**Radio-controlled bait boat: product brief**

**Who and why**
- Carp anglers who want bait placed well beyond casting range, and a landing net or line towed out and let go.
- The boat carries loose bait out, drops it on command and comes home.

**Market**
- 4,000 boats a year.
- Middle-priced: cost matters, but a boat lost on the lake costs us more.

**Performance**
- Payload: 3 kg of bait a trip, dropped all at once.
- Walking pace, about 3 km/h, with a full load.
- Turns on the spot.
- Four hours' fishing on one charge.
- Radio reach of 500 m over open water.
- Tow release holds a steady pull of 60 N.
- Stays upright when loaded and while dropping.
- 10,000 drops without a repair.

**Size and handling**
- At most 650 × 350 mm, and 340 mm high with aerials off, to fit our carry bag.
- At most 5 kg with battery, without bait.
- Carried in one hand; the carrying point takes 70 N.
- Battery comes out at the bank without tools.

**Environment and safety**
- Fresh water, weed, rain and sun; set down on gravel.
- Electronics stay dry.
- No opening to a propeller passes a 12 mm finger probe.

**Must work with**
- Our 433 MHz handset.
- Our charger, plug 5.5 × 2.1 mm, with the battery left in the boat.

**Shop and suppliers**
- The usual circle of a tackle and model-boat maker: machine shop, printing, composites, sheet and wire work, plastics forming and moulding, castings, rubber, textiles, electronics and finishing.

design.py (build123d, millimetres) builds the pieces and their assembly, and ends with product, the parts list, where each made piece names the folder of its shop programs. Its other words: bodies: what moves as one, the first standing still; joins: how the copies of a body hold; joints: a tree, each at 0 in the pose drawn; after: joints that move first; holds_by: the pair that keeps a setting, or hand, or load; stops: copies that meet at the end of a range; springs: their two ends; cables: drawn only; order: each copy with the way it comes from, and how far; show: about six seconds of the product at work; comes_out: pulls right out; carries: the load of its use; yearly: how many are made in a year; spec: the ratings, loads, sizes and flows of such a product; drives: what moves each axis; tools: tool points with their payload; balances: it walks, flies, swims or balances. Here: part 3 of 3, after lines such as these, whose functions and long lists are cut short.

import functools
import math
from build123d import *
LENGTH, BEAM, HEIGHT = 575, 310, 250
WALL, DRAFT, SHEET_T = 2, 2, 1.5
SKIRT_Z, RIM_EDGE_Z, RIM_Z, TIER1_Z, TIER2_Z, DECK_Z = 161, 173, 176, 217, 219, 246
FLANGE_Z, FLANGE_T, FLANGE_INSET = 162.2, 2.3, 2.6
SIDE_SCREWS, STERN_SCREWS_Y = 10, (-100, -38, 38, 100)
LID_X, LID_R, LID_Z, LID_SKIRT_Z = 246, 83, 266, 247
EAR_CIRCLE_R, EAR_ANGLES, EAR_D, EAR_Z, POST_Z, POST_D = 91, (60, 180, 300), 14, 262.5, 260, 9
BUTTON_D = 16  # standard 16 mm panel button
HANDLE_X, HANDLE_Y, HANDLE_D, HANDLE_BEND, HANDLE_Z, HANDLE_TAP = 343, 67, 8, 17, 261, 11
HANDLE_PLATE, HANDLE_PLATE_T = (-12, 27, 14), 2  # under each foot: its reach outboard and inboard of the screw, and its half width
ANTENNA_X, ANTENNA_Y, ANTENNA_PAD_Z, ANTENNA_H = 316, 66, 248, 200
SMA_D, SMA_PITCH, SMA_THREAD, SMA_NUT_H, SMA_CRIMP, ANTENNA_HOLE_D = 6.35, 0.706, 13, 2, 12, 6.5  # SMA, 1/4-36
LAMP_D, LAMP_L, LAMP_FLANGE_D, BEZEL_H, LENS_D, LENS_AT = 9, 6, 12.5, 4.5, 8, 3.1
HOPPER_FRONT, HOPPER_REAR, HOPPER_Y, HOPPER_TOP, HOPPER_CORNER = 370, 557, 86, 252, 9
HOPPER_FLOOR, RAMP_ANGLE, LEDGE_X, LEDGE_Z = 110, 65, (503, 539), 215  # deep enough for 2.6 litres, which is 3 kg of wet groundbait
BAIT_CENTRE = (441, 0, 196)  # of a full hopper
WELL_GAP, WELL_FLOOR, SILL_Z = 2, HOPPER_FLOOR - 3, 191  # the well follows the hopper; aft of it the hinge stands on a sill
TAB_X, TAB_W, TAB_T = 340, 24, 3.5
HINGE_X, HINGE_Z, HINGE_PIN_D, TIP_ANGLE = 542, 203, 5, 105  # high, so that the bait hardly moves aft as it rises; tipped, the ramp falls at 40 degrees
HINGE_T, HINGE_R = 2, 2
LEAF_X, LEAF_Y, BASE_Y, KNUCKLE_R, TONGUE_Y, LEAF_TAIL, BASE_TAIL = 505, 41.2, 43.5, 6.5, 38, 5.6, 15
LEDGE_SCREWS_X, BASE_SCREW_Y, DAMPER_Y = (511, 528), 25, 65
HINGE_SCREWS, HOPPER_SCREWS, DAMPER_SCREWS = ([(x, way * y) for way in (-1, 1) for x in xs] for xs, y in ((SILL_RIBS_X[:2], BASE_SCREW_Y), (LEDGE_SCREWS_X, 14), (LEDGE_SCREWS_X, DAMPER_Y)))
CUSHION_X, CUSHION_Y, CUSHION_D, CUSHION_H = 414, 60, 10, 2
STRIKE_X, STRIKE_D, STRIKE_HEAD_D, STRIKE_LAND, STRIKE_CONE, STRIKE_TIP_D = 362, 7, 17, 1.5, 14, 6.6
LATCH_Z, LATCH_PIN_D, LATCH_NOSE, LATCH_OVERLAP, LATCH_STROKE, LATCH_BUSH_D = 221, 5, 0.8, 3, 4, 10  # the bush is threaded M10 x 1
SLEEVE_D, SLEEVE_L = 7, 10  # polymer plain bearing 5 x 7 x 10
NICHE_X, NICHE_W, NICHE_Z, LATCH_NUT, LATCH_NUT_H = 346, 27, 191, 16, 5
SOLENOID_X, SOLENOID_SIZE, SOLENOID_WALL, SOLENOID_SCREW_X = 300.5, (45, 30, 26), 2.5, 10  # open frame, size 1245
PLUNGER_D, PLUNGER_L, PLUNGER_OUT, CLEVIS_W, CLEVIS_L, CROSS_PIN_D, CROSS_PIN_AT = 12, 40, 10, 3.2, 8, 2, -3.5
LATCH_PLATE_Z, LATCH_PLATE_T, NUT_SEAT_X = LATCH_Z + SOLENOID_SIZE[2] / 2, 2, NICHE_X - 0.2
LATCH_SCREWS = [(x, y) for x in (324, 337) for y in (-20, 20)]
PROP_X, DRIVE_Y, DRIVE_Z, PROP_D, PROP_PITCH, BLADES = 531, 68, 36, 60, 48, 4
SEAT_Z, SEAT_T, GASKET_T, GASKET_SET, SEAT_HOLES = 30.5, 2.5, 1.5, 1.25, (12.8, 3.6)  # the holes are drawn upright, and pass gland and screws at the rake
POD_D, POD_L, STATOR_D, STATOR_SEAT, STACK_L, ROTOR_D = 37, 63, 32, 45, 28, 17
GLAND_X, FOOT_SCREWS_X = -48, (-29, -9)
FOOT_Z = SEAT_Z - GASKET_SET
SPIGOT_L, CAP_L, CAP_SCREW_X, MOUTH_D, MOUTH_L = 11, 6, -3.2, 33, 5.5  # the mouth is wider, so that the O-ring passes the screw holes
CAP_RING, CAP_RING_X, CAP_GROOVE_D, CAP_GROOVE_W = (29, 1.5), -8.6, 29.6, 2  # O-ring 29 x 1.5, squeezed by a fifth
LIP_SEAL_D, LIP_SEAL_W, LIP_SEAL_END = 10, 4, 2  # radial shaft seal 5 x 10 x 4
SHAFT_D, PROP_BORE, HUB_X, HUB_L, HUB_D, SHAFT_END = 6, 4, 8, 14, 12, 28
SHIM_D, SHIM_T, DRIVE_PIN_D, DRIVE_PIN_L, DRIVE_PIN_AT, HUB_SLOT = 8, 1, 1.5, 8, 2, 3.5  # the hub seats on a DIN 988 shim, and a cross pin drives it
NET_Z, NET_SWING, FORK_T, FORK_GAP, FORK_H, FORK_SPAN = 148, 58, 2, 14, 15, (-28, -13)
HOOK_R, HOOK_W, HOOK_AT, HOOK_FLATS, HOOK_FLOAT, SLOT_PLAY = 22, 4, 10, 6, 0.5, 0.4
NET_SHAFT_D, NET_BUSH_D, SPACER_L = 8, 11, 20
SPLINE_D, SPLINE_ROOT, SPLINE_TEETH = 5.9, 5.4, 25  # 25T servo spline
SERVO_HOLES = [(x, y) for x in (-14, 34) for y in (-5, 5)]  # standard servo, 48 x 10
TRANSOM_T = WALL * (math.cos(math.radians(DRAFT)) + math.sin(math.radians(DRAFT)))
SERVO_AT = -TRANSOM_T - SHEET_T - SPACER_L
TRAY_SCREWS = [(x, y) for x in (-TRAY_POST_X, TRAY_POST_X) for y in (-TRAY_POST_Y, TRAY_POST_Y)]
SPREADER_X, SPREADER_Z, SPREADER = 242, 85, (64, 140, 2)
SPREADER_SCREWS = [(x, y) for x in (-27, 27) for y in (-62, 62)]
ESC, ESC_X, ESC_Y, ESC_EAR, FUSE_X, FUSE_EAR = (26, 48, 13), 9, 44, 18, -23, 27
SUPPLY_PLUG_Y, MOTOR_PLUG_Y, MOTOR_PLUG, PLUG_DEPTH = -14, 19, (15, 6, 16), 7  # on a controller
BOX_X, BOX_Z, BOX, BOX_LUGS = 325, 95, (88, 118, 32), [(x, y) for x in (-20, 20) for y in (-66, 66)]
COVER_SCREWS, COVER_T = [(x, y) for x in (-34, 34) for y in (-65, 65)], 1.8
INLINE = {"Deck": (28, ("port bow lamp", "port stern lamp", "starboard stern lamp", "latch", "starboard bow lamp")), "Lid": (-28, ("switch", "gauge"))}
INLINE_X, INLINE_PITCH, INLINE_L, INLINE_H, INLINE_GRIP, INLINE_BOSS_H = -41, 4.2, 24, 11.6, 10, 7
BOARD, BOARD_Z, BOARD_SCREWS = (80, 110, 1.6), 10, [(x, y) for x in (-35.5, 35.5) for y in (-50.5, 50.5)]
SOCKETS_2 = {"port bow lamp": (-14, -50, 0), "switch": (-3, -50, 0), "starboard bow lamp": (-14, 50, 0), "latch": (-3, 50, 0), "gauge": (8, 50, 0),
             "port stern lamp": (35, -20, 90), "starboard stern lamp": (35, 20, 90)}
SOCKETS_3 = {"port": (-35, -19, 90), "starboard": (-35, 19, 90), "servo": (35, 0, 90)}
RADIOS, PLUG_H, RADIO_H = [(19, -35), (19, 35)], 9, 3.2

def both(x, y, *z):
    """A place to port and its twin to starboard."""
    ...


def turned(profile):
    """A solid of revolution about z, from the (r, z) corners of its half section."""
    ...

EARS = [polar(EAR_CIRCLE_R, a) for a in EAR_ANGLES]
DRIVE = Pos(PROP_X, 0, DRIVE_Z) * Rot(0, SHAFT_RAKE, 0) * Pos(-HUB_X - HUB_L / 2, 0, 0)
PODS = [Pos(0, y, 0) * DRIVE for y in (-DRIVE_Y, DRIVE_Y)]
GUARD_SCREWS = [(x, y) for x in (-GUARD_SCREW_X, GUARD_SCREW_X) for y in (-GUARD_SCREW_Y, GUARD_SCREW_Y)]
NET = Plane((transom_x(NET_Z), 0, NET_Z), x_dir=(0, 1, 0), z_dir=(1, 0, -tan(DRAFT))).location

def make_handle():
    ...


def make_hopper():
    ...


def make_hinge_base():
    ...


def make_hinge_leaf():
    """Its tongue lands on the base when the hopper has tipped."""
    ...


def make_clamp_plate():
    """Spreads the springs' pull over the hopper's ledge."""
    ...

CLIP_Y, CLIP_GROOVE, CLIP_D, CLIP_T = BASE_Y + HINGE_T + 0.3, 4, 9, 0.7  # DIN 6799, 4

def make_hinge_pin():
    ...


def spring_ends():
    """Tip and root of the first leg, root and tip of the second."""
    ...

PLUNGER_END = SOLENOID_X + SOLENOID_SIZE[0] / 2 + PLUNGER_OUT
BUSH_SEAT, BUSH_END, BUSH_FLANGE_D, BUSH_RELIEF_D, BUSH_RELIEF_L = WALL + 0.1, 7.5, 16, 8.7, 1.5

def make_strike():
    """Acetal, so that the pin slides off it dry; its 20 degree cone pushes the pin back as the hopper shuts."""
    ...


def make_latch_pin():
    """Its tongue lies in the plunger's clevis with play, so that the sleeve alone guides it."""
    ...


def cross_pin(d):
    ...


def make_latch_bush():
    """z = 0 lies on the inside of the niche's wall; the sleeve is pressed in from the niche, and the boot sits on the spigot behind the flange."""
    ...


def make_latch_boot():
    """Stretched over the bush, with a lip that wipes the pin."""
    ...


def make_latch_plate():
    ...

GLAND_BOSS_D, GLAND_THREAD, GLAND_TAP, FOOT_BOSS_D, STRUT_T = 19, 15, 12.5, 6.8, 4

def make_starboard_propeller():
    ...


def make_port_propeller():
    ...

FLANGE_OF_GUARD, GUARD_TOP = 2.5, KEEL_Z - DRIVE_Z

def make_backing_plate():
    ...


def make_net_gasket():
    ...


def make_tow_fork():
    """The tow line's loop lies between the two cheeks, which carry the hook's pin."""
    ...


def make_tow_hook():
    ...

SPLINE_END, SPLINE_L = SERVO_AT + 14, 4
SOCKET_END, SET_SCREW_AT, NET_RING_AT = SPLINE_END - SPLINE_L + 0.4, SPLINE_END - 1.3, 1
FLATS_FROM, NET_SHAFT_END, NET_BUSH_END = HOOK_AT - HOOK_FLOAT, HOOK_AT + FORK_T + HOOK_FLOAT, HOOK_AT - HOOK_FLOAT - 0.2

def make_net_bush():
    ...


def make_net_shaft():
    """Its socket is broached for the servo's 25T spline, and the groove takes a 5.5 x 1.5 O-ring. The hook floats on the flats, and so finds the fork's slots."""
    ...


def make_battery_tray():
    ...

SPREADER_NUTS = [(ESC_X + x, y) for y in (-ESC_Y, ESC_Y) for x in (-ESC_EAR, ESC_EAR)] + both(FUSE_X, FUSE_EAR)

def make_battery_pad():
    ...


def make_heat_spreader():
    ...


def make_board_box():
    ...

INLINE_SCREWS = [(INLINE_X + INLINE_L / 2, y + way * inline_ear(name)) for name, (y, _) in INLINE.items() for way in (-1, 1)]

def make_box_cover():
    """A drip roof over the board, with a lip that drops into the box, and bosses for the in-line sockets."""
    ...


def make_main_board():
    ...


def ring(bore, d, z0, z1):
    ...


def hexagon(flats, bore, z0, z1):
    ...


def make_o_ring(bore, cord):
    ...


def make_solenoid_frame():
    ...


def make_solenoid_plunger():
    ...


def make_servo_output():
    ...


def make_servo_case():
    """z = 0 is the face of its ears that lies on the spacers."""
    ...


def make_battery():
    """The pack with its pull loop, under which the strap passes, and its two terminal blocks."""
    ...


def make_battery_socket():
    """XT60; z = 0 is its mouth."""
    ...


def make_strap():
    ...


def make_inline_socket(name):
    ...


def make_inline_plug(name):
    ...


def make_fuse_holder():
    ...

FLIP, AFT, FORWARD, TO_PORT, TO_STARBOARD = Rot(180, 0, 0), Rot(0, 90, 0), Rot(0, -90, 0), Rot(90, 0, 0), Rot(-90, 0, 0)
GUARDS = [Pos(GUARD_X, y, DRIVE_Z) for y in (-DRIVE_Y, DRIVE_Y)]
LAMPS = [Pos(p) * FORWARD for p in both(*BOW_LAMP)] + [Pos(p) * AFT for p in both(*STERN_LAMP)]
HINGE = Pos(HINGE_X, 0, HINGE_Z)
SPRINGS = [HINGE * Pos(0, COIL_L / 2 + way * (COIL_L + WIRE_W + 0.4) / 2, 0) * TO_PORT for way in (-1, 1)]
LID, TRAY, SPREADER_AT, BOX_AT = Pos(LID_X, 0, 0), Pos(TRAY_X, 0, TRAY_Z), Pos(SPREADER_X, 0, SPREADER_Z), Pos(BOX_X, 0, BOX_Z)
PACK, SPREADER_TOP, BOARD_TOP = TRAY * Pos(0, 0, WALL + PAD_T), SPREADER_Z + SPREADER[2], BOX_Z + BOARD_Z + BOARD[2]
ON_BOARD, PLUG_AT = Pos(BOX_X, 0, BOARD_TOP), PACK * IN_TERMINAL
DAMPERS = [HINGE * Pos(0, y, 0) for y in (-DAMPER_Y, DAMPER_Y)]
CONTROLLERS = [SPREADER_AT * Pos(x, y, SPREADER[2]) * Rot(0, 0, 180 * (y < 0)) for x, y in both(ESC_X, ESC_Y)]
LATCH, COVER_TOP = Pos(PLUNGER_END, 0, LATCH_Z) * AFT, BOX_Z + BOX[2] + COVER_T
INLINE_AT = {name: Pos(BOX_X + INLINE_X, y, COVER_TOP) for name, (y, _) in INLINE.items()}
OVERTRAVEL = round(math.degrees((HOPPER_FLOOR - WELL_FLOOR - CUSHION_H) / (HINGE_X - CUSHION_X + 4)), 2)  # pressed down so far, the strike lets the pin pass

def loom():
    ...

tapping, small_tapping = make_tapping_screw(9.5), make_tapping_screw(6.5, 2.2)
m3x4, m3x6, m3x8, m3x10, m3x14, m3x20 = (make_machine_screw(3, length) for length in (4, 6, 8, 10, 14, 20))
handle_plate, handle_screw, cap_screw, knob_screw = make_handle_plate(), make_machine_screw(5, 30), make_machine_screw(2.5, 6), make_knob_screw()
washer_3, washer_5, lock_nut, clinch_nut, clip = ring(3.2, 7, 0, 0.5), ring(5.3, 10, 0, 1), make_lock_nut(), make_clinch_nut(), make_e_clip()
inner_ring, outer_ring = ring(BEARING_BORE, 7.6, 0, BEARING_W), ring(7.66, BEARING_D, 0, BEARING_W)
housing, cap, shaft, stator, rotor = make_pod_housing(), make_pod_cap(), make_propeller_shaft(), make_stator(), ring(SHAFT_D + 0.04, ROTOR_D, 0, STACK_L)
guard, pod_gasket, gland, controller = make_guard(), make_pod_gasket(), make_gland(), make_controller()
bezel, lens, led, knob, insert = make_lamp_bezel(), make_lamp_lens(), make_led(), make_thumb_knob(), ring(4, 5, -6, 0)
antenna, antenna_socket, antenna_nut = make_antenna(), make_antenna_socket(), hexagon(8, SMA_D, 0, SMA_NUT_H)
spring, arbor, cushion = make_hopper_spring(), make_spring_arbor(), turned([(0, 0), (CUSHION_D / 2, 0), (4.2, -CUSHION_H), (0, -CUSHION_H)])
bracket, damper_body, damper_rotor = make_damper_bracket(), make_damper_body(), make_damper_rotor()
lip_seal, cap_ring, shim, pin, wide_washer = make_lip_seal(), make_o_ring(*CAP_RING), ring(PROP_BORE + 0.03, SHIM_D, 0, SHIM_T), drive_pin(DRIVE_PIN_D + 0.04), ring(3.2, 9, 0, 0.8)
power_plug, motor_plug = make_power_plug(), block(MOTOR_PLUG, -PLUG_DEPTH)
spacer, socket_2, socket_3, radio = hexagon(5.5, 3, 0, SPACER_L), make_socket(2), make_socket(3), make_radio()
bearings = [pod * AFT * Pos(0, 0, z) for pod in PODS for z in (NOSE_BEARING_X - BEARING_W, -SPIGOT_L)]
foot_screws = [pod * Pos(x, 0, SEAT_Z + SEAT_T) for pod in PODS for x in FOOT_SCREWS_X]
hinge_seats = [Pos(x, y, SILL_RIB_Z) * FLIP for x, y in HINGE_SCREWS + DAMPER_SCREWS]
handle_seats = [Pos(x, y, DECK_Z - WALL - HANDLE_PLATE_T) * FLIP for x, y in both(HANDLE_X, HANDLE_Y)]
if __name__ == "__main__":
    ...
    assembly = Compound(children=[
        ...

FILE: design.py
        Pos(HANDLE_X, 0, HANDLE_Z) * make_handle(),  # Handle-1
        *[Pos(x, y, DECK_Z - WALL - HANDLE_PLATE_T) * Rot(0, 0, math.copysign(90, -y)) * handle_plate for x, y in both(HANDLE_X, HANDLE_Y)],  # Handle plate
        *[seat * washer_5 for seat in handle_seats],  # Handle washer
        *[seat * Pos(0, 0, 1) * handle_screw for seat in handle_seats],  # Handle screw
        *[Pos(x, y, DECK_Z - WALL) * antenna_socket for x, y in both(ANTENNA_X, ANTENNA_Y)],  # Antenna socket
        *[Pos(x, y, ANTENNA_PAD_Z) * antenna_nut for x, y in both(ANTENNA_X, ANTENNA_Y)],  # Antenna nut
        *[Pos(x, y, ANTENNA_PAD_Z + SMA_NUT_H) * antenna for x, y in both(ANTENNA_X, ANTENNA_Y)],  # Antenna
        *[lamp * bezel for lamp in LAMPS],  # Lamp bezel
        *[lamp * Pos(0, 0, LENS_AT) * lens for lamp in LAMPS],  # Lamp lens
        *[lamp * Pos(0, 0, -LAMP_L - 1) * Rot(0, 0, 90) * led for lamp in LAMPS[:2]],  # Bow LED
        *[lamp * Pos(0, 0, -LAMP_L - 1) * Rot(0, 0, 90) * led for lamp in LAMPS[2:]],  # Stern LED
        make_hopper(),  # Hopper-1
        Pos(LEDGE_SCREWS_X[0], 0, LEDGE_Z + WALL) * make_clamp_plate(),  # Clamp plate-1
        *[Pos(x, y, LEDGE_Z + WALL + HINGE_T) * m3x8 for x, y in HOPPER_SCREWS + DAMPER_SCREWS],  # Hopper screw
        *[Pos(x, y, LEDGE_Z - HINGE_T) * FLIP * clinch_nut for x, y in HOPPER_SCREWS + DAMPER_SCREWS],  # Leaf nut
        Pos(STRIKE_X, 0, HOPPER_TOP) * FLIP * make_strike(),  # Strike-1
        Pos(STRIKE_X, 0, HOPPER_TOP + TAB_T) * m3x14,  # Strike screw-1
        HINGE * make_hinge_base(),  # Hinge base-1
        HINGE * FLIP * make_hinge_leaf(),  # Hinge leaf-1
        HINGE * TO_PORT * make_hinge_pin(),  # Hinge pin-1
        *[HINGE * way * Pos(0, 0, CLIP_Y) * clip for way in (TO_PORT, TO_STARBOARD)],  # Hinge clip
        *[HINGE * way * Pos(0, 0, 0.1 - LEAF_Y) * arbor for way in (TO_STARBOARD, TO_PORT)],  # Spring arbor
        *[place * spring for place in SPRINGS],  # Hopper spring
        *[Pos(x, y, SILL_Z + HINGE_T) * clinch_nut for x, y in HINGE_SCREWS + DAMPER_SCREWS],  # Base nut
        *[seat * washer_3 for seat in hinge_seats],  # Hinge washer
        *[seat * Pos(0, 0, 0.5) * m3x20 for seat in hinge_seats],  # Hinge screw
        *[place * way * bracket for way in (Location(), FLIP) for place in DAMPERS],  # Damper bracket
        *[place * TO_STARBOARD * damper_body for place in DAMPERS],  # Damper body
        *[place * TO_STARBOARD * damper_rotor for place in DAMPERS],  # Damper rotor
        *[Pos(x, y, WELL_FLOOR) * FLIP * cushion for x, y in both(CUSHION_X, CUSHION_Y)],  # Cushion
        Pos(SOLENOID_X, 0, LATCH_Z) * make_solenoid_frame(),  # Solenoid frame-1
        LATCH * make_solenoid_plunger(),  # Solenoid plunger-1
        LATCH * make_latch_pin(),  # Latch pin-1
        LATCH * cross_pin(CROSS_PIN_D + 0.04),  # Cross pin-1
        Pos(NICHE_X - BUSH_SEAT, 0, LATCH_Z) * AFT * make_latch_bush(),  # Latch bush-1
        Pos(NICHE_X - BUSH_SEAT, 0, LATCH_Z) * AFT * ring(LATCH_PIN_D + 0.03, SLEEVE_D + 0.04, BUSH_END - SLEEVE_L, BUSH_END),  # Latch sleeve-1
        Pos(NUT_SEAT_X, 0, LATCH_Z) * AFT * hexagon(LATCH_NUT, LATCH_BUSH_D, 0, LATCH_NUT_H),  # Latch nut-1
        Pos(NICHE_X - BUSH_SEAT - 1.5, 0, LATCH_Z) * FORWARD * make_latch_boot(),  # Latch boot-1
        Pos(SOLENOID_X, 0, LATCH_PLATE_Z) * make_latch_plate(),  # Latch plate-1
        *[Pos(SOLENOID_X + x, 0, LATCH_PLATE_Z + LATCH_PLATE_T) * m3x4 for x in (-SOLENOID_SCREW_X, SOLENOID_SCREW_X)],  # Solenoid screw
        *[Pos(x, y, LATCH_PLATE_Z) * FLIP * tapping for x, y in LATCH_SCREWS],  # Latch screw
        *[pod * housing for pod in PODS],  # Pod housing
        *[pod * AFT * stator for pod in PODS],  # Stator
        *[pod * AFT * Pos(0, 0, -STATOR_SEAT) * rotor for pod in PODS],  # Rotor
        *[pod * AFT * shaft for pod in PODS],  # Propeller shaft
        *[place * inner_ring for place in bearings],  # Bearing inner ring
        *[place * outer_ring for place in bearings],  # Bearing outer ring
        *[pod * AFT * cap for pod in PODS],  # Pod cap
        *[pod * AFT * Pos(0, 0, CAP_RING_X) * cap_ring for pod in PODS],  # Cap seal
        *[pod * AFT * Pos(0, 0, LIP_SEAL_END) * lip_seal for pod in PODS],  # Lip seal
        *[pod * Pos(CAP_SCREW_X, 0, 0) * way * Pos(0, 0, POD_D / 2) * cap_screw for pod in PODS for way in (TO_PORT, TO_STARBOARD)],  # Cap screw
        PODS[0] * AFT * Pos(0, 0, HUB_X + HUB_L / 2) * make_port_propeller(),  # Port propeller-1
        PODS[1] * AFT * Pos(0, 0, HUB_X + HUB_L / 2) * make_starboard_propeller(),  # Starboard propeller-1
        *[pod * AFT * Pos(0, 0, HUB_X - SHIM_T) * shim for pod in PODS],  # Thrust washer
        *[pod * AFT * pin for pod in PODS],  # Drive pin
        *[pod * AFT * Pos(0, 0, HUB_X + HUB_L) * wide_washer for pod in PODS],  # Propeller washer
        *[pod * AFT * Pos(0, 0, HUB_X + HUB_L + 0.8) * lock_nut for pod in PODS],  # Propeller nut
        *[pod * Pos(0, 0, FOOT_Z - (GASKET_T - GASKET_SET) / 2) * pod_gasket for pod in PODS],  # Pod gasket
        *[place * washer_3 for place in foot_screws],  # Foot washer
        *[place * Pos(0, 0, 0.5) * m3x10 for place in foot_screws],  # Foot screw
        *[pod * Pos(GLAND_X, 0, SEAT_Z + SEAT_T) * gland for pod in PODS],  # Cable gland
        *[place * guard for place in GUARDS],  # Guard
        *[place * Pos(x, y, GUARD_TOP - FLANGE_OF_GUARD) * FLIP * tapping for place in GUARDS for x, y in GUARD_SCREWS],  # Guard screw
        NET * make_net_bush(),  # Net bush-1
        NET * Pos(0, 0, (GASKET_SET - GASKET_T) / 2) * make_net_gasket(),  # Net gasket-1
        NET * Pos(0, 0, GASKET_SET) * make_tow_fork(),  # Tow fork-1
        NET * Pos(0, 0, -TRANSOM_T - SHEET_T) * make_backing_plate(),  # Backing plate-1
        *[NET * Pos(x, y, SERVO_AT) * spacer for x, y in SERVO_HOLES],  # Servo spacer

        *[NET * Pos(x, y, GASKET_SET + FORK_T) * washer_3 for x, y in SERVO_HOLES],  # Fork washer
        *[NET * Pos(x, y, GASKET_SET + FORK_T + 0.5) * m3x14 for x, y in SERVO_HOLES],  # Fork screw
        NET * Pos(0, 0, SERVO_AT) * make_servo_case(),  # Servo case-1
        NET * Pos(0, 0, SPLINE_END) * make_servo_output(),  # Servo output-1
        *[NET * Pos(x, y, SERVO_AT - 2.5) * FLIP * m3x8 for x, y in SERVO_HOLES],  # Servo screw
        NET * make_net_shaft(),  # Net shaft-1
        NET * Pos(0, SPLINE_D / 2 + 3, SET_SCREW_AT) * TO_STARBOARD * turned([(0, -3), (1.15, -3), (1.5, -2.65), (1.5, 0), (0.8, 0), (0.8, -1.2), (0, -1.2)]),  # Set screw-1
        NET * Pos(0, 0, NET_RING_AT) * make_o_ring(5.5, 1.5),  # Shaft seal-1
        NET * Pos(0, 0, HOOK_AT) * make_tow_hook(),  # Tow hook-1
        NET * Pos(0, 0, NET_SHAFT_END) * wide_washer,  # Hook washer-1
        NET * Pos(0, 0, NET_SHAFT_END + 0.8) * m3x6,  # Hook screw-1
        TRAY * make_battery_tray(),  # Battery tray-1
        *[TRAY * Pos(x, y, WALL) * tapping for x, y in TRAY_SCREWS],  # Tray screw
        TRAY * Pos(0, 0, WALL) * make_battery_pad(),  # Battery pad-1
        PACK * make_battery(),  # Battery-1
        TRAY * make_strap(),  # Battery strap-1
        PLUG_AT * make_battery_socket(),  # Battery socket-1
        PLUG_AT * power_plug,  # Battery plug-1
        SPREADER_AT * make_heat_spreader(),  # Heat spreader-1
        *[SPREADER_AT * Pos(x, y, 0) * FLIP * clinch_nut for x, y in SPREADER_NUTS],  # Spreader nut
        *[SPREADER_AT * Pos(x, y, SPREADER[2]) * tapping for x, y in SPREADER_SCREWS],  # Spreader screw
        *[place * controller for place in CONTROLLERS],  # Motor controller
        *[place * Pos(0, SUPPLY_PLUG_Y, ESC[2]) * power_plug for place in CONTROLLERS],  # Controller plug
        *[place * Pos(0, MOTOR_PLUG_Y, ESC[2]) * motor_plug for place in CONTROLLERS],  # Motor plug
        SPREADER_AT * Pos(FUSE_X, 0, SPREADER[2]) * make_fuse_holder(),  # Fuse holder-1
        *[SPREADER_AT * Pos(x, y, SPREADER[2] + 2) * m3x6 for x, y in SPREADER_NUTS],  # Controller screw
        BOX_AT * make_board_box(),  # Board box-1
        *[BOX_AT * Pos(x, y, FLANGE_T) * tapping for x, y in BOX_LUGS],  # Box screw
        BOX_AT * Pos(0, 0, BOARD_Z) * make_main_board(),  # Main board-1
        *[ON_BOARD * Pos(x, y, 0) * tapping for x, y in BOARD_SCREWS],  # Board screw
        *[ON_BOARD * Pos(x, y, 0) * Rot(0, 0, turn) * socket_2 for x, y, turn in SOCKETS_2.values()],  # Two-way plug
        *[ON_BOARD * Pos(x, y, 0) * Rot(0, 0, turn) * socket_3 for x, y, turn in SOCKETS_3.values()],  # Three-way plug
        *[ON_BOARD * Pos(x, y, 0) * Rot(0, 0, math.copysign(90, y)) * radio for x, y in RADIOS],  # Radio module
        BOX_AT * Pos(0, 0, BOX[2]) * make_box_cover(),  # Box cover-1
        *[BOX_AT * Pos(x, y, BOX[2] + COVER_T) * tapping for x, y in COVER_SCREWS],  # Cover screw
        INLINE_AT["Deck"] * make_inline_socket("Deck"),  # Deck socket-1
        INLINE_AT["Deck"] * make_inline_plug("Deck"),  # Deck plug-1
        INLINE_AT["Lid"] * make_inline_socket("Lid"),  # Lid socket-1
        INLINE_AT["Lid"] * make_inline_plug("Lid"),  # Lid plug-1
        *[Pos(BOX_X + x, y, COVER_TOP + INLINE_BOSS_H + 2) * tapping for x, y in INLINE_SCREWS],  # Socket screw
    ])


def made(name, material, finish, **more):
    return {name: {"folder": name.lower().replace(" ", "_"), "material": material, "finish": finish, **more}}


def bought(names, what, **more):
    return {name: {"bought": what, **more} for name in names.split(", ")}


def thread(male, d, pitch, start, end):
    return {"male": male, "d": d, "pitch": pitch, "from": list(start), "to": list(end)}


def copies(name, last, first=1):
    return [f"{name}-{k}" for k in range(first, last + 1)]


def put(what, way=None, travel=30, **more):
    what = [what] if isinstance(what, str) else what
    return {"put": what, **({"from": list(way), "travel": travel} if way else {}), **more}


def group(name, *steps):
    return {"group": name, "steps": list(steps)}


UP, DOWN, ASTERN, AHEAD, PORT, STARBOARD = (0, 0, 1), (0, 0, -1), (1, 0, 0), (-1, 0, 0), (0, -1, 0), (0, 1, 0)
NET_OUT = NET.z_axis.direction
NET_IN = -NET_OUT
POD_AFT, POD_UP = DRIVE.x_axis.direction, DRIVE.z_axis.direction
POD_FORE, POD_DOWN = -POD_AFT, -POD_UP
BLACK, A2 = "#1d1e21 plastic", {"material": "stainless steel 304", "finish": "stainless steel"}
MOTOR = "frameless brushless motor 32 x 28, potted, IP68, 12 V 20 A 172 W"
SOLENOID = "pull solenoid actuator 1245 with return spring, 12 V 4 A pulsed, 28 N over 4 mm"
DAMPER = "one-way progressive rotary vane damper 20 x 22, 110 degrees, 3 N m at most, at 20 rpm 0.05 N m over the first 40 and then rising evenly to 0.5 N m"
SERVO = "waterproof metal-geared servo 5 V, 2 N m"
UNSCREWED = 360 * 15
BATTERY_PACK = "lithium-ion battery pack 3S6P 11.1 V 18 Ah with protection board, thermistor, XT60 socket, charging socket and pull loop"
SWITCH = "latching push-button switch 16 mm with panel O-ring, IP67, 12 V 2 A"


def bearing(k):
    return [f"Bearing inner ring-{k}", f"Bearing outer ring-{k}"]


def pod_steps(k, propeller_copy):
    nose, rear = 2 * k - 1, 2 * k
    return [
        group(f"rotor {k}", put(f"Propeller shaft-{k}"), put(f"Rotor-{k}", POD_FORE, 45), put(bearing(nose), POD_FORE, 10), put(bearing(rear), POD_AFT, 40)),
        group(f"cap {k}", put(f"Pod cap-{k}"), put(f"Lip seal-{k}", POD_FORE, 20), put(f"Cap seal-{k}", POD_FORE, 10)),
        group(f"pod {k}", put(f"Pod housing-{k}"), put(f"Stator-{k}", POD_AFT, 55), put(f"@rotor {k}", POD_AFT, 65), put(f"@cap {k}", POD_AFT, 45), put(f"Cap screw-{nose}", PORT, 10),
              put(f"Cap screw-{rear}", STARBOARD, 10), put(f"Thrust washer-{k}", POD_AFT, 25), put(f"Drive pin-{k}", POD_DOWN, 15), put(propeller_copy, POD_AFT, 25),
              put(f"Propeller washer-{k}", POD_AFT, 10), put(f"Propeller nut-{k}", POD_AFT, 10), put(f"Pod gasket-{k}", POD_UP, 10)),
        put(f"@pod {k}", POD_DOWN, 80)]


def turning(k, propeller_copy):
    return [*[f"{name}-{k}" for name in ("Propeller shaft", "Rotor", "Thrust washer", "Drive pin", "Propeller washer", "Propeller nut")], propeller_copy, *copies("Bearing inner ring", 2 * k, 2 * k - 1)]


product = {
    "name": "Radio-controlled bait boat",
    "yearly": 4000,
    "pieces": {
        **made("Hull", "ABS", BLACK), **made("Deck", "ABS", "#ff8c32 plastic"), **made("Lid", "ABS", "#34373f plastic"), **made("Hopper", "ABS", "#2a2627 plastic"),
        **made("Thumb knob", "PA6-GF30", BLACK), **made("Gauge window", "PC", "clear"), **made("Lamp bezel", "ABS", BLACK), **made("Lamp lens", "PC", "clear"),
        **made("Handle", "aluminium 6061-T4", "polished aluminium"), **made("Handle plate", "aluminium 5052-H32", "aluminium"),
        **made("Hinge base", "aluminium 5052-H32", "black anodised aluminium"), **made("Hinge leaf", "aluminium 5052-H32", "black anodised aluminium"),
        **made("Hinge pin", "stainless steel 303", "stainless steel"), **made("Spring arbor", "acetal (POM)", "white plastic"),
        **made("Hopper spring", "stainless spring steel 301", "stainless steel"),
        **made("Clamp plate", "aluminium 5052-H32", "#2a2627 paint"), **made("Damper bracket", "aluminium 5052-H32", "black anodised aluminium"),
        **made("Strike", "acetal (POM)", BLACK), **made("Latch plate", "aluminium 5052-H32", "aluminium"),
        **made("Latch pin", "stainless steel 303", "stainless steel"),
        **made("Latch bush", "brass C360", "brass", threads=[thread(True, LATCH_BUSH_D, 1, (0, 0, BUSH_END), (0, 0, BUSH_RELIEF_L))]), **made("Latch boot", "silicone", "black rubber"),
        **made("Pod housing", "aluminium A380", "black paint"), **made("Pod cap", "aluminium 6061-T6", "black anodised aluminium"),
        **made("Propeller shaft", "stainless steel 316", "stainless steel"), **made("Pod gasket", "rubber EPDM", "black rubber"),
        **made("Port propeller", "PA6-GF30", BLACK), **made("Starboard propeller", "PA6-GF30", BLACK), **made("Guard", "PA6-GF30", BLACK),
        **made("Tow fork", "stainless steel 304", "stainless steel"), **made("Tow hook", "stainless steel 304", "stainless steel"),
        **made("Backing plate", "stainless steel 304", "stainless steel"), **made("Net shaft", "stainless steel 303", "stainless steel"),
        **made("Net bush", "brass C360", "brass"), **made("Net gasket", "rubber EPDM", "black rubber"),
        **made("Battery tray", "ABS", BLACK), **made("Battery pad", "foam", "dark grey foam"), **made("Heat spreader", "aluminium 5052-H32", "aluminium"),
        **made("Board box", "ABS", "grey plastic"), **made("Box cover", "ABS", "grey plastic"), **made("Main board", "FR4", "green"),
        **bought("Rim screw, Latch screw, Guard screw, Tray screw, Spreader screw, Box screw, Board screw, Cover screw, Socket screw", "TAPPING 2.9x9.5", **A2),
        **bought("Gauge screw", "TAPPING 2.2x6.5", **A2),
        # Machine screws and panel nuts, but not the thumb screws, go in with a thread locker that is safe on ABS
        **bought("Solenoid screw", "ISO7045 M3x4", **A2), **bought("Hook screw, Controller screw", "ISO7045 M3x6", **A2), **bought("Hopper screw, Servo screw", "ISO7045 M3x8", **A2),
        **bought("Foot screw", "ISO7045 M3x10", **A2), **bought("Fork screw, Strike screw", "ISO7045 M3x14", **A2),
        **bought("Hinge screw", "ISO7045 M3x20", **A2), **bought("Handle screw", "ISO7045 M5x30", **A2),
        **bought("Cap screw", "ISO7045 M2.5x6", **A2), **bought("Set screw", "ISO4026 M3x3", **A2),
        **bought("Knob screw", "ISO4762 M4x20", material="stainless steel 304", finish="blackened steel"),
        **bought("Propeller nut", "ISO10511 M3", **A2), **bought("Leaf nut, Base nut, Spreader nut", "CLINCH M3", **A2), **bought("Hinge clip", "DIN6799 4", **A2),
        **bought("Cross pin", "spring pin ISO 8752 2 x 12", **A2), **bought("Drive pin", "spring pin ISO 8752 1.5 x 8", **A2), **bought("Thrust washer", "shim washer DIN 988 4 x 8 x 1", **A2),
        **bought("Latch sleeve", "self-lubricating polymer plain bearing 5 x 7 x 10", material="acetal (POM)", finish="grey plastic"),
        **bought("Latch nut", "thin nut ISO 8675 M10 x 1", **A2, threads=[thread(False, LATCH_BUSH_D, 1, (0, 0, 0), (0, 0, LATCH_NUT_H))]),
        **bought("Hook washer, Propeller washer", "washer DIN 9021 3.2 x 9", **A2), **bought("Foot washer, Fork washer, Hinge washer", "NYLON M3"), **bought("Handle washer", "NYLON M5"), **bought("Hatch insert", "INSERT M4x6"),
        **bought("Bearing inner ring, Bearing outer ring", "ball bearing 695-2RS, stainless, 5 x 13 x 4", material="stainless steel 420", finish="stainless steel"),
        **bought("Cable gland", "cable gland M12 x 1.5 with long thread and O-ring, IP68", material="PA6", finish=BLACK, threads=[thread(True, 12, 1.5, (0, 0, 0), (0, 0, -GLAND_THREAD))]),
        **bought("Cushion", "FOOT 10x2"), **bought("Cap seal", "ORING 29x1.5", material="rubber NBR"),
        **bought("Lip seal", "radial shaft seal 5 x 10 x 4, NBR, with stainless garter spring", material="rubber NBR", finish="black rubber"),
        **bought("Damper body", DAMPER, finish=BLACK, grams=8), **bought("Damper rotor", DAMPER, finish="grey plastic", grams=5),
        **bought("Hatch seal", "closed-cell EPDM sponge cord 4 mm, joined to a ring", material="foam", finish="black rubber"), **bought("Shaft seal", "ORING 5.5x1.5", material="rubber NBR"),
        **bought("Rim seal", "silicone sealing cord 3 mm, 40 Shore A, joined to a ring", material="silicone", finish="white rubber"),
        **bought("Stator", MOTOR, finish="copper", grams=85),
        **bought("Rotor", MOTOR, finish="nickel", grams=40),
        **bought("Motor controller", "potted reversible brushless speed controller 12 V 40 A with governor, soft start, current limiter and stall cut-off", finish="#b02020 anodised aluminium", grams=38),
        **bought("Motor plug", "motor plug, 3 x 3.5 mm, 30 A", finish="yellow plastic", grams=3),
        **bought("Solenoid frame", SOLENOID, finish="zinc steel", grams=130,
                 threads=[thread(False, 3, 0.5, (x, 0, SOLENOID_SIZE[2] / 2), (x, 0, SOLENOID_SIZE[2] / 2 - SOLENOID_WALL)) for x in (-SOLENOID_SCREW_X, SOLENOID_SCREW_X)]),
        **bought("Solenoid plunger", SOLENOID, finish="nickel", grams=33),
        **bought("Servo case", SERVO, finish=BLACK, grams=58), **bought("Servo output", SERVO, finish="brass", grams=3),
        **bought("Servo spacer", "hexagon spacer M3 x 20", material="brass C360", finish="brass", threads=[thread(False, 3, 0.5, (0, 0, 0), (0, 0, SPACER_L))]),
        **bought("Battery", BATTERY_PACK, finish="#2a62c8 plastic", grams=1000),
        **bought("Battery socket", BATTERY_PACK, finish="yellow plastic", grams=4), **bought("Battery plug, Controller plug", "XT60 plug 60 A", finish="yellow plastic", grams=4),
        **bought("Deck socket", "latching in-line socket with screw ears, 10 ways, 4.2 pitch, 9 A", finish="white plastic", grams=6),
        **bought("Deck plug", "latching in-line plug, 10 ways, 4.2 pitch, 9 A", finish="white plastic", grams=4),
        **bought("Lid socket", "latching in-line socket with screw ears, 4 ways, 4.2 pitch, 9 A", finish="white plastic", grams=3),
        **bought("Lid plug", "latching in-line plug, 4 ways, 4.2 pitch, 9 A", finish="white plastic", grams=2),
        **bought("Battery strap", "hook-and-loop strap 20 x 450", material="fabric", finish="black fabric", grams=5, flexible=True),
        **bought("Fuse holder", "MIDI fuse holder with 50 A fuse", finish=BLACK, grams=25),
        **bought("Main switch", SWITCH, finish="chrome", grams=12, threads=[thread(True, BUTTON_D, 1, (0, 0, 0), (0, 0, -14))]),
        **bought("Switch button", SWITCH, finish="chrome", grams=2),
        **bought("Switch nut", "panel nut M16 x 1", material="brass C360", finish="nickel", threads=[thread(False, BUTTON_D, 1, (0, 0, 0), (0, 0, 3))]),
        **bought("Battery gauge", "battery gauge display module 12 V 0.1 W", finish="#a9b8d6 plastic", grams=8),
        **bought("Antenna", "rod antenna 200 mm with SMA plug", finish=BLACK, grams=20, threads=[thread(False, SMA_D, SMA_PITCH, (0, 0, 0), (0, 0, 8))]),
        **bought("Antenna socket", "SMA bulkhead socket with O-ring", material="brass C360", finish="gold", grams=4,
                 threads=[thread(True, SMA_D, SMA_PITCH, (0, 0, 0), (0, 0, SMA_THREAD))]),
        **bought("Antenna nut", "SMA panel nut 1/4-36", material="brass C360", finish="gold", threads=[thread(False, SMA_D, SMA_PITCH, (0, 0, 0), (0, 0, SMA_NUT_H))]),
        **bought("Bow LED", "LED 5", finish="clear"), **bought("Stern LED", "LED 5", finish="red plastic"),
        **bought("Two-way plug", "JST XH header and plug, 2 ways", finish="white plastic", grams=0.5), **bought("Three-way plug", "JST XH header and plug, 3 ways", finish="white plastic", grams=0.7),
        **bought("Radio module", "Ra-02 radio module 3.3 V with U.FL socket", finish="tin", grams=2),
    },
    "bodies": {
        "frame": ["Hull-1"],
        "port rotor": turning(1, "Port propeller-1"),
        "starboard rotor": turning(2, "Starboard propeller-1"),
        "hopper": ["Hopper-1", "Hinge leaf-1", "Strike-1", "Strike screw-1", "Clamp plate-1", *copies("Hopper screw", 8), *copies("Leaf nut", 8), *copies("Damper bracket", 4, 3), *copies("Damper rotor", 2)],
        "latch": ["Solenoid plunger-1", "Latch pin-1", "Cross pin-1"],
        "hook": ["Servo output-1", "Net shaft-1", "Set screw-1", "Shaft seal-1", "Tow hook-1", "Hook washer-1", "Hook screw-1"],
        "lid": ["Lid-1", "Hatch seal-1", "Main switch-1", "Switch nut-1", "Gauge window-1", "Battery gauge-1", *copies("Gauge screw", 2)],
        **{f"thumb screw {k}": [f"Thumb knob-{k}", f"Knob screw-{k}"] for k in (1, 2, 3)},
        "button": ["Switch button-1"],
    },
    "joins": [
        *[[f"Hatch insert-{k}", "Deck-1", "press"] for k in (1, 2, 3)],  # knurled and heat-set
        *[[f"Thumb knob-{k}", f"Knob screw-{k}", "overmould"] for k in (1, 2, 3)],
        ["Hatch seal-1", "Lid-1", "glue"], ["Gauge window-1", "Lid-1", "glue"], ["Net bush-1", "Hull-1", "glue"],
        ["Latch bush-1", "Deck-1", "glue"],  # bedded in sealant; its nut holds it
        ["Latch boot-1", "Latch bush-1", "press"],  # stretched on by 6%
        ["Latch sleeve-1", "Latch bush-1", "press"], *[[f"Lip seal-{k}", f"Pod cap-{k}", "press"] for k in (1, 2)],
        ["Cross pin-1", "Solenoid plunger-1", "press"], *[[f"Drive pin-{k}", f"Propeller shaft-{k}", "press"] for k in (1, 2)],  # slotted pins that spring open in their holes
        *[[f"Lamp bezel-{k}", other, "glue"] for k, led in enumerate(copies("Bow LED", 2) + copies("Stern LED", 2), 1) for other in ("Deck-1", f"Lamp lens-{k}", led)],
        *[[copy, "Deck-1", "glue"] for copy in copies("Cushion", 2) + copies("Handle plate", 2)],  # the plates are bedded in sealant; the handle's screws hold them
        *[[copy, sheet, "press"] for copy, sheet in zip(copies("Leaf nut", 8) + copies("Base nut", 8) + copies("Spreader nut", 6),  # self-clinching: the sheet flows into each nut's groove
                                                        ["Hinge leaf-1"] * 4 + ["Damper bracket-3"] * 2 + ["Damper bracket-4"] * 2
                                                        + ["Hinge base-1"] * 4 + ["Damper bracket-1"] * 2 + ["Damper bracket-2"] * 2 + ["Heat spreader-1"] * 6)],
        *[[f"{part}-{k}", f"{seat}-{k}", "glue"] for k in (1, 2) for part, seat in (("Stator", "Pod housing"), ("Rotor", "Propeller shaft"))],
        *[[f"Bearing inner ring-{k}", f"Propeller shaft-{(k + 1) // 2}", "glue"] for k in (1, 2, 3, 4)], *[[f"Bearing outer ring-{2 * k}", f"Pod cap-{k}", "glue"] for k in (1, 2)],
        ["Battery pad-1", "Battery tray-1", "glue"],
        ["Battery strap-1", "Battery-1", "tie"],  # drawn tight round pack and tray, and shut by hook and loop
        ["Battery plug-1", "Battery socket-1", "press"],  # this and the next six are held by their sprung contacts, and pull off by hand
        *[[f"{plug}-{k}", f"Motor controller-{k}", "press"] for k in (1, 2) for plug in ("Controller plug", "Motor plug")], *[[f"{name} plug-1", f"{name} socket-1", "press"] for name in INLINE],
        *[[copy, "Main board-1", "solder"] for copy in copies("Two-way plug", 7) + copies("Three-way plug", 3)],  # the headers; their plugs pull off
        *[[copy, "Main board-1", "solder"] for copy in copies("Radio module", 2)],
    ],
    "joints": [
        {"name": "port propeller", "type": "hinge", "on": "frame", "moves": "port rotor", "at": [PROP_X, -DRIVE_Y, DRIVE_Z], "axis": POD_AFT},
        {"name": "starboard propeller", "type": "hinge", "on": "frame", "moves": "starboard rotor", "at": [PROP_X, DRIVE_Y, DRIVE_Z], "axis": POD_FORE},
        {"name": "latch", "type": "slide", "on": "frame", "moves": "latch", "at": [PLUNGER_END, 0, LATCH_Z], "axis": AHEAD, "range": [0, LATCH_STROKE]},
        {"name": "hopper", "type": "hinge", "on": "frame", "moves": "hopper", "at": [HINGE_X, 0, HINGE_Z], "axis": STARBOARD, "range": [-OVERTRAVEL, TIP_ANGLE],
         "after": {"latch": LATCH_STROKE}, "holds_by": ["Latch pin-1", "Strike-1"]},
        {"name": "net hook", "type": "hinge", "on": "frame", "moves": "hook", "at": NET.position, "axis": NET_IN, "range": [0, NET_SWING]},
        *[{"name": f"thumb screw {k}", "type": "screw", "on": "frame", "moves": f"thumb screw {k}", "at": [LID_X + x, y, EAR_Z], "axis": UP, "pitch": 0.7, "range": [0, UNSCREWED], "comes_out": True}
          for k, (x, y) in enumerate(EARS, 1)],
        {"name": "hatch", "type": "slide", "on": "frame", "moves": "lid", "at": [LID_X, 0, LID_Z], "axis": UP, "range": [0, 30], "comes_out": True, "holds_by": ["Thumb knob-1", "Lid-1"],
         "after": {f"thumb screw {k}": UNSCREWED for k in (1, 2, 3)}},
        {"name": "power button", "type": "slide", "on": "lid", "moves": "button", "at": [LID_X, 0, LID_Z], "axis": DOWN, "range": [0, 1.5], "holds_by": ["Main switch-1", "Switch button-1"]},
    ],
    "stops": [{"joint": "hopper", "at": -OVERTRAVEL, "between": ["Hopper-1", "Cushion-1"]}, {"joint": "hopper", "at": TIP_ANGLE, "between": ["Hinge leaf-1", "Hinge base-1"]},
              {"joint": "latch", "at": LATCH_STROKE, "between": ["Solenoid plunger-1", "Solenoid frame-1"]}],
    # The springs throw 3 kg out in 0.7 seconds, before the boat can roll; the dampers leave the start of the swing free, and brake the rest by degrees.  It is shut by hand with 22 N, against the springs alone
    "springs": [{"copy": f"Hopper spring-{k}", "from": ["frame", (place * Pos(spring_ends()[0])).position], "to": ["hopper", (place * Pos(spring_ends()[3])).position]} for k, place in enumerate(SPRINGS, 1)],
    "drives": [
        *[{"joint": f"{side} propeller", "by": [f"Stator-{k}", f"Rotor-{k}"], "rated": 0.23, "peak": 0.3, "speed": 7160 * 6} for k, side in enumerate(("port", "starboard"), 1)],
        {"joint": "latch", "by": ["Solenoid frame-1", "Solenoid plunger-1"], "rated": 28, "peak": 28, "speed": 100},  # on the main board's steady 12 V
        {"joint": "net hook", "by": ["Servo case-1", "Servo output-1"], "rated": 0.7, "peak": 2, "speed": 350},
    ],
    # The hopper holds 2.6 litres: 3 kg of wet groundbait, or 1.8 kg of pellets.  With 3 kg the boat trims 5 degrees by the stern, whose rim stands 24 and whose sill
    #   40 above the water, and its metacentric height is 36; as the hopper tips, that falls to 13 at 30 degrees, and rises again as the bait runs over the lip.
    #   With 1.5 kg it floats level.  Empty it trims 5 degrees by the bow, whose rim stands 43 above the water, with the blade tips 21 under it.
    "tools": [{"on": "Hopper-1", "at": BAIT_CENTRE, "payload_kg": 3}],
    "carries": [{"on": ["Hopper-1"], "newtons": 30}],
    "balances": True,
    # Rails: 11.1 V from the pack through the XT60 plug and the slow 50 A fuse (12 AWG) to the main board, whose four transistors switch it: 42 A, and 56 A for two seconds;
    #   5 V 3 A from the board's converter for the servo; 3.3 V 0.3 A from its regulator for processor, gyro and radios.  The pack is charged in place, through the hatch.
    # Port and starboard motor: a controller each, whose limiter guards the motor at 20 A (26 A for two seconds) and which cuts off a fouled propeller;
    #   fed by a 14 AWG pair with an XT60 plug, and a three-way signal lead; three 16 AWG cores in one sheath through the gland.
    # Thrust: the processor holds each motor to 2100 rpm, which is 3.3 A and 5 N at a standstill, and to half that thrust astern.  These 10 N in all raise the bow by
    #   3 degrees at most with 3 kg aboard.  Full speed, 7160 rpm, is freed only for the run home: when the latch has been fired, and the accelerometer in the gyro reads
    #   the empty boat's trim; a lift out of the water locks it again.  While the past hour's mean draw is over 40 W, the run home is slowed.  The throttle opens on a ramp of 3 seconds, and closes when the bow rises past 10 degrees, as on a snagged tow.
    # Latch solenoid: a steady 12 V from a buck-boost converter on the board, low-side transistor with a flyback diode, 4 A pulsed, two-way plug;
    #   it is fired only with the motors stopped.
    # Net servo: 5 V and a pulse output, three-way plug.
    # Four lamps: one low-side transistor, a resistor and a two-way plug each.  Gauge: switched 11.1 V, two-way plug.
    # A slow 7.5 A fuse on the board guards both converters, the latch, the lamps and the gauge: at 9 V the latch's pulse draws about 6 A.
    # Main switch: pulls down the gates of the four transistors, so that off cuts both drives; two-way plug.  Antennas: a coaxial lead to each radio.
    # Lamps and solenoid pass through the deck's in-line plug, switch and gauge through the lid's; both plugs and the antenna sockets are fitted through the hatch.
    "cables": loom(),
    "order": [
        put("Hull-1"),
        *pod_steps(1, "Port propeller-1"), *pod_steps(2, "Starboard propeller-1"),
        put(copies("Foot washer", 4), POD_UP, 60), put(copies("Foot screw", 4), POD_UP, 60), put(copies("Cable gland", 2), POD_UP, 60),
        put(copies("Guard", 2), DOWN, 60), put(copies("Guard screw", 8), DOWN, 50),
        put("Net bush-1", path=[NET_IN * 20, (0, 0, 40)]), put("Backing plate-1", path=[NET_IN * 10, (0, 0, 40)]), put("Net gasket-1", NET_OUT), put("Tow fork-1", NET_OUT),
        put(copies("Servo spacer", 4), path=[NET_IN * 10, (0, 0, 40)]), put(copies("Fork washer", 4), NET_OUT), put(copies("Fork screw", 4), NET_OUT),
        put("Tow hook-1", NET_OUT, turn={"at": NET.position, "axis": NET_IN, "angle": NET_SWING + 2}),
        group("servo", put(["Servo case-1", "Servo output-1"]), put("Net shaft-1", NET_OUT, 10), put("Set screw-1", NET.y_axis.direction, 10), put("Shaft seal-1", NET_OUT, 15)),
        put("@servo", path=[NET_IN * 40, (0, 0, 40)]), put(copies("Servo screw", 4), path=[NET_IN * 40, (0, 0, 40)]), put("Hook washer-1", NET_OUT), put("Hook screw-1", NET_OUT),
        put("Battery tray-1", UP, 100), put(copies("Tray screw", 4), UP, 100), put("Battery pad-1", UP, 100),
        put(["Battery-1", "Battery socket-1"], UP, 80), put("Battery strap-1", in_place="threaded"),
        group("spreader", put("Heat spreader-1"), put(copies("Spreader nut", 6), DOWN, 10), put(copies("Motor controller", 2) + ["Fuse holder-1"], UP), put(copies("Controller screw", 6), UP)),
        put("@spreader", UP, 90), put(copies("Spreader screw", 4), UP, 90),
        put("Board box-1", UP, 70), put(copies("Box screw", 4), UP, 70),
        group("board", put("Main board-1"), put(copies("Two-way plug", 7) + copies("Three-way plug", 3) + copies("Radio module", 2), UP, 15)),
        put("@board", UP, 60), put(copies("Board screw", 4), UP, 60), put(copies("Controller plug", 2) + copies("Motor plug", 2), UP, 70),
        put("Box cover-1", UP), put(copies("Cover screw", 4), UP), put(["Deck socket-1", "Lid socket-1"], UP), put(copies("Socket screw", 4), UP),
        *[step for k in (1, 2) for step in (
            group(f"arm {k}", put(f"Damper bracket-{k + 2}"), put(copies("Leaf nut", 4 + 2 * k, 3 + 2 * k), DOWN)),
            group(f"damper {k}", put(f"Damper bracket-{k}"), put(copies("Base nut", 4 + 2 * k, 3 + 2 * k), UP), put([f"Damper body-{k}", f"Damper rotor-{k}"], PORT, 40), put(f"@arm {k}", PORT, 40)))],
        # Hinge and hopper are put together and screwed to the deck lying open on their stop, where the springs are wound least
        group("base", put("Hinge base-1"), put(copies("Base nut", 4), UP)),
        group("hinge", put("Hinge leaf-1"), put(copies("Leaf nut", 4), DOWN),
              group("port spring", put("Spring arbor-1"), put("Hopper spring-1", STARBOARD, 40)), put("@port spring", DOWN),
              group("starboard spring", put("Spring arbor-2"), put("Hopper spring-2", PORT, 40)), put("@starboard spring", DOWN),
              put("@base", DOWN), put("Hinge pin-1", PORT, 90), put(copies("Hinge clip", 2), AHEAD, 10)),
        group("hopper", put("Hopper-1"), put("Strike-1", DOWN, 60), put("Strike screw-1", UP, 20), put("Clamp plate-1", UP, 70), put("@hinge", DOWN, 40), put(copies("Hopper screw", 4), UP, 70),
              put("@damper 1", DOWN, 40), put("@damper 2", DOWN, 40), put(copies("Hopper screw", 8, 5), UP, 70)),
        group("bush", put("Latch bush-1"), put("Latch sleeve-1", ASTERN, 15)),
        group("latch", put(["Solenoid frame-1", "Solenoid plunger-1"]), put("Latch pin-1", ASTERN, 10), put("Cross pin-1", UP, 15), put("Latch plate-1", UP, 10), put(copies("Solenoid screw", 2), UP, 10)),
        group("deck", put("Deck-1"), put(copies("Hatch insert", 3), UP), put(copies("Lamp bezel", 2), AHEAD, 20), put(copies("Lamp bezel", 4, 3), ASTERN, 20),
              put(copies("Lamp lens", 2), AHEAD, 10), put(copies("Lamp lens", 4, 3), ASTERN, 20),
              put(copies("Bow LED", 2), path=[(14, 0, 0), (0, 0, -80)]), put(copies("Stern LED", 2), path=[(-14, 0, 0), (0, 0, -40)]),
              put("@bush", path=[(-10, 0, 0), (0, 0, -80)]), put("Latch nut-1", path=[(12, 0, 0), (0, 0, 60)]), put("Latch boot-1", path=[(-10, 0, 0), (0, 0, -80)]), put(copies("Cushion", 2), UP, 150),
              put("@hopper", UP, 150), put(copies("Hinge washer", 8), DOWN), put(copies("Hinge screw", 8), DOWN),
              put("@latch", path=[(-28, 0, 0), (0, 0, -90)]), put(copies("Latch screw", 4), DOWN, 90),
              put("Handle-1", UP), put(copies("Handle plate", 2), DOWN, 110), put(copies("Handle washer", 2), DOWN, 110), put(copies("Handle screw", 2), DOWN, 120), put("Rim seal-1", DOWN, 80)),
        put("@deck", UP, 80), put(copies("Rim screw", 2 * SIDE_SCREWS + len(STERN_SCREWS_Y)), DOWN, 170),
        *[put(f"Antenna socket-{k}", path=[(0, 0, -20), (LID_X + 10 - x, -y / 2, 0), (0, 0, 70)]) for k, (x, y) in enumerate(both(ANTENNA_X, ANTENNA_Y), 1)], put(copies("Antenna nut", 2), UP),
        put(["Deck plug-1", "Lid plug-1"], path=[(-20, 0, 0), (-20, 0, 30), (0, 0, 110)]), put("Battery plug-1", path=[(20, 0, 0), (0, 0, 100)]),
        group("lid", put("Lid-1"), put("Hatch seal-1", DOWN), put("Gauge window-1", DOWN), put("Battery gauge-1", DOWN), put(copies("Gauge screw", 2), DOWN),
              put(["Main switch-1", "Switch button-1"], UP, 40), put("Switch nut-1", DOWN, 40)),
        put("@lid", UP, 70),
        *[step for k in (1, 2, 3) for step in (group(f"knob {k}", put(f"Knob screw-{k}"), put(f"Thumb knob-{k}", UP)), put(f"@knob {k}", UP, 55))],
        put(copies("Antenna", 2), UP, 60),
    ],
    "show": [
        {"move": {"power button": 1.5}, "seconds": 0.3}, {"light": True, "seconds": 0.3},
        {"move": {"port propeller": 1800, "starboard propeller": 1800}, "seconds": 1.6, "steady": True},
        {"move": {"latch": LATCH_STROKE}, "seconds": 0.3}, {"move": {"hopper": TIP_ANGLE}, "seconds": 0.6}, {"move": {"net hook": NET_SWING}, "seconds": 0.6},
        {"move": {"port propeller": 720, "starboard propeller": 2880}, "seconds": 1, "steady": True},
        {"move": {"hopper": 0, "net hook": 0}, "seconds": 1}, {"move": {"latch": 0}, "seconds": 0.2},
    ],
    "spec": {
        "size": [LENGTH, BEAM, None], "grams": 3798, "volts": 11.1, "watts": 40, "run_hours": 4,  # watts: the mean draw
        "loads": [{"on": "Handle-1", "newtons": 70, "way": UP}, {"on": "Tow fork-1", "newtons": 60, "way": ASTERN}],
    },
}
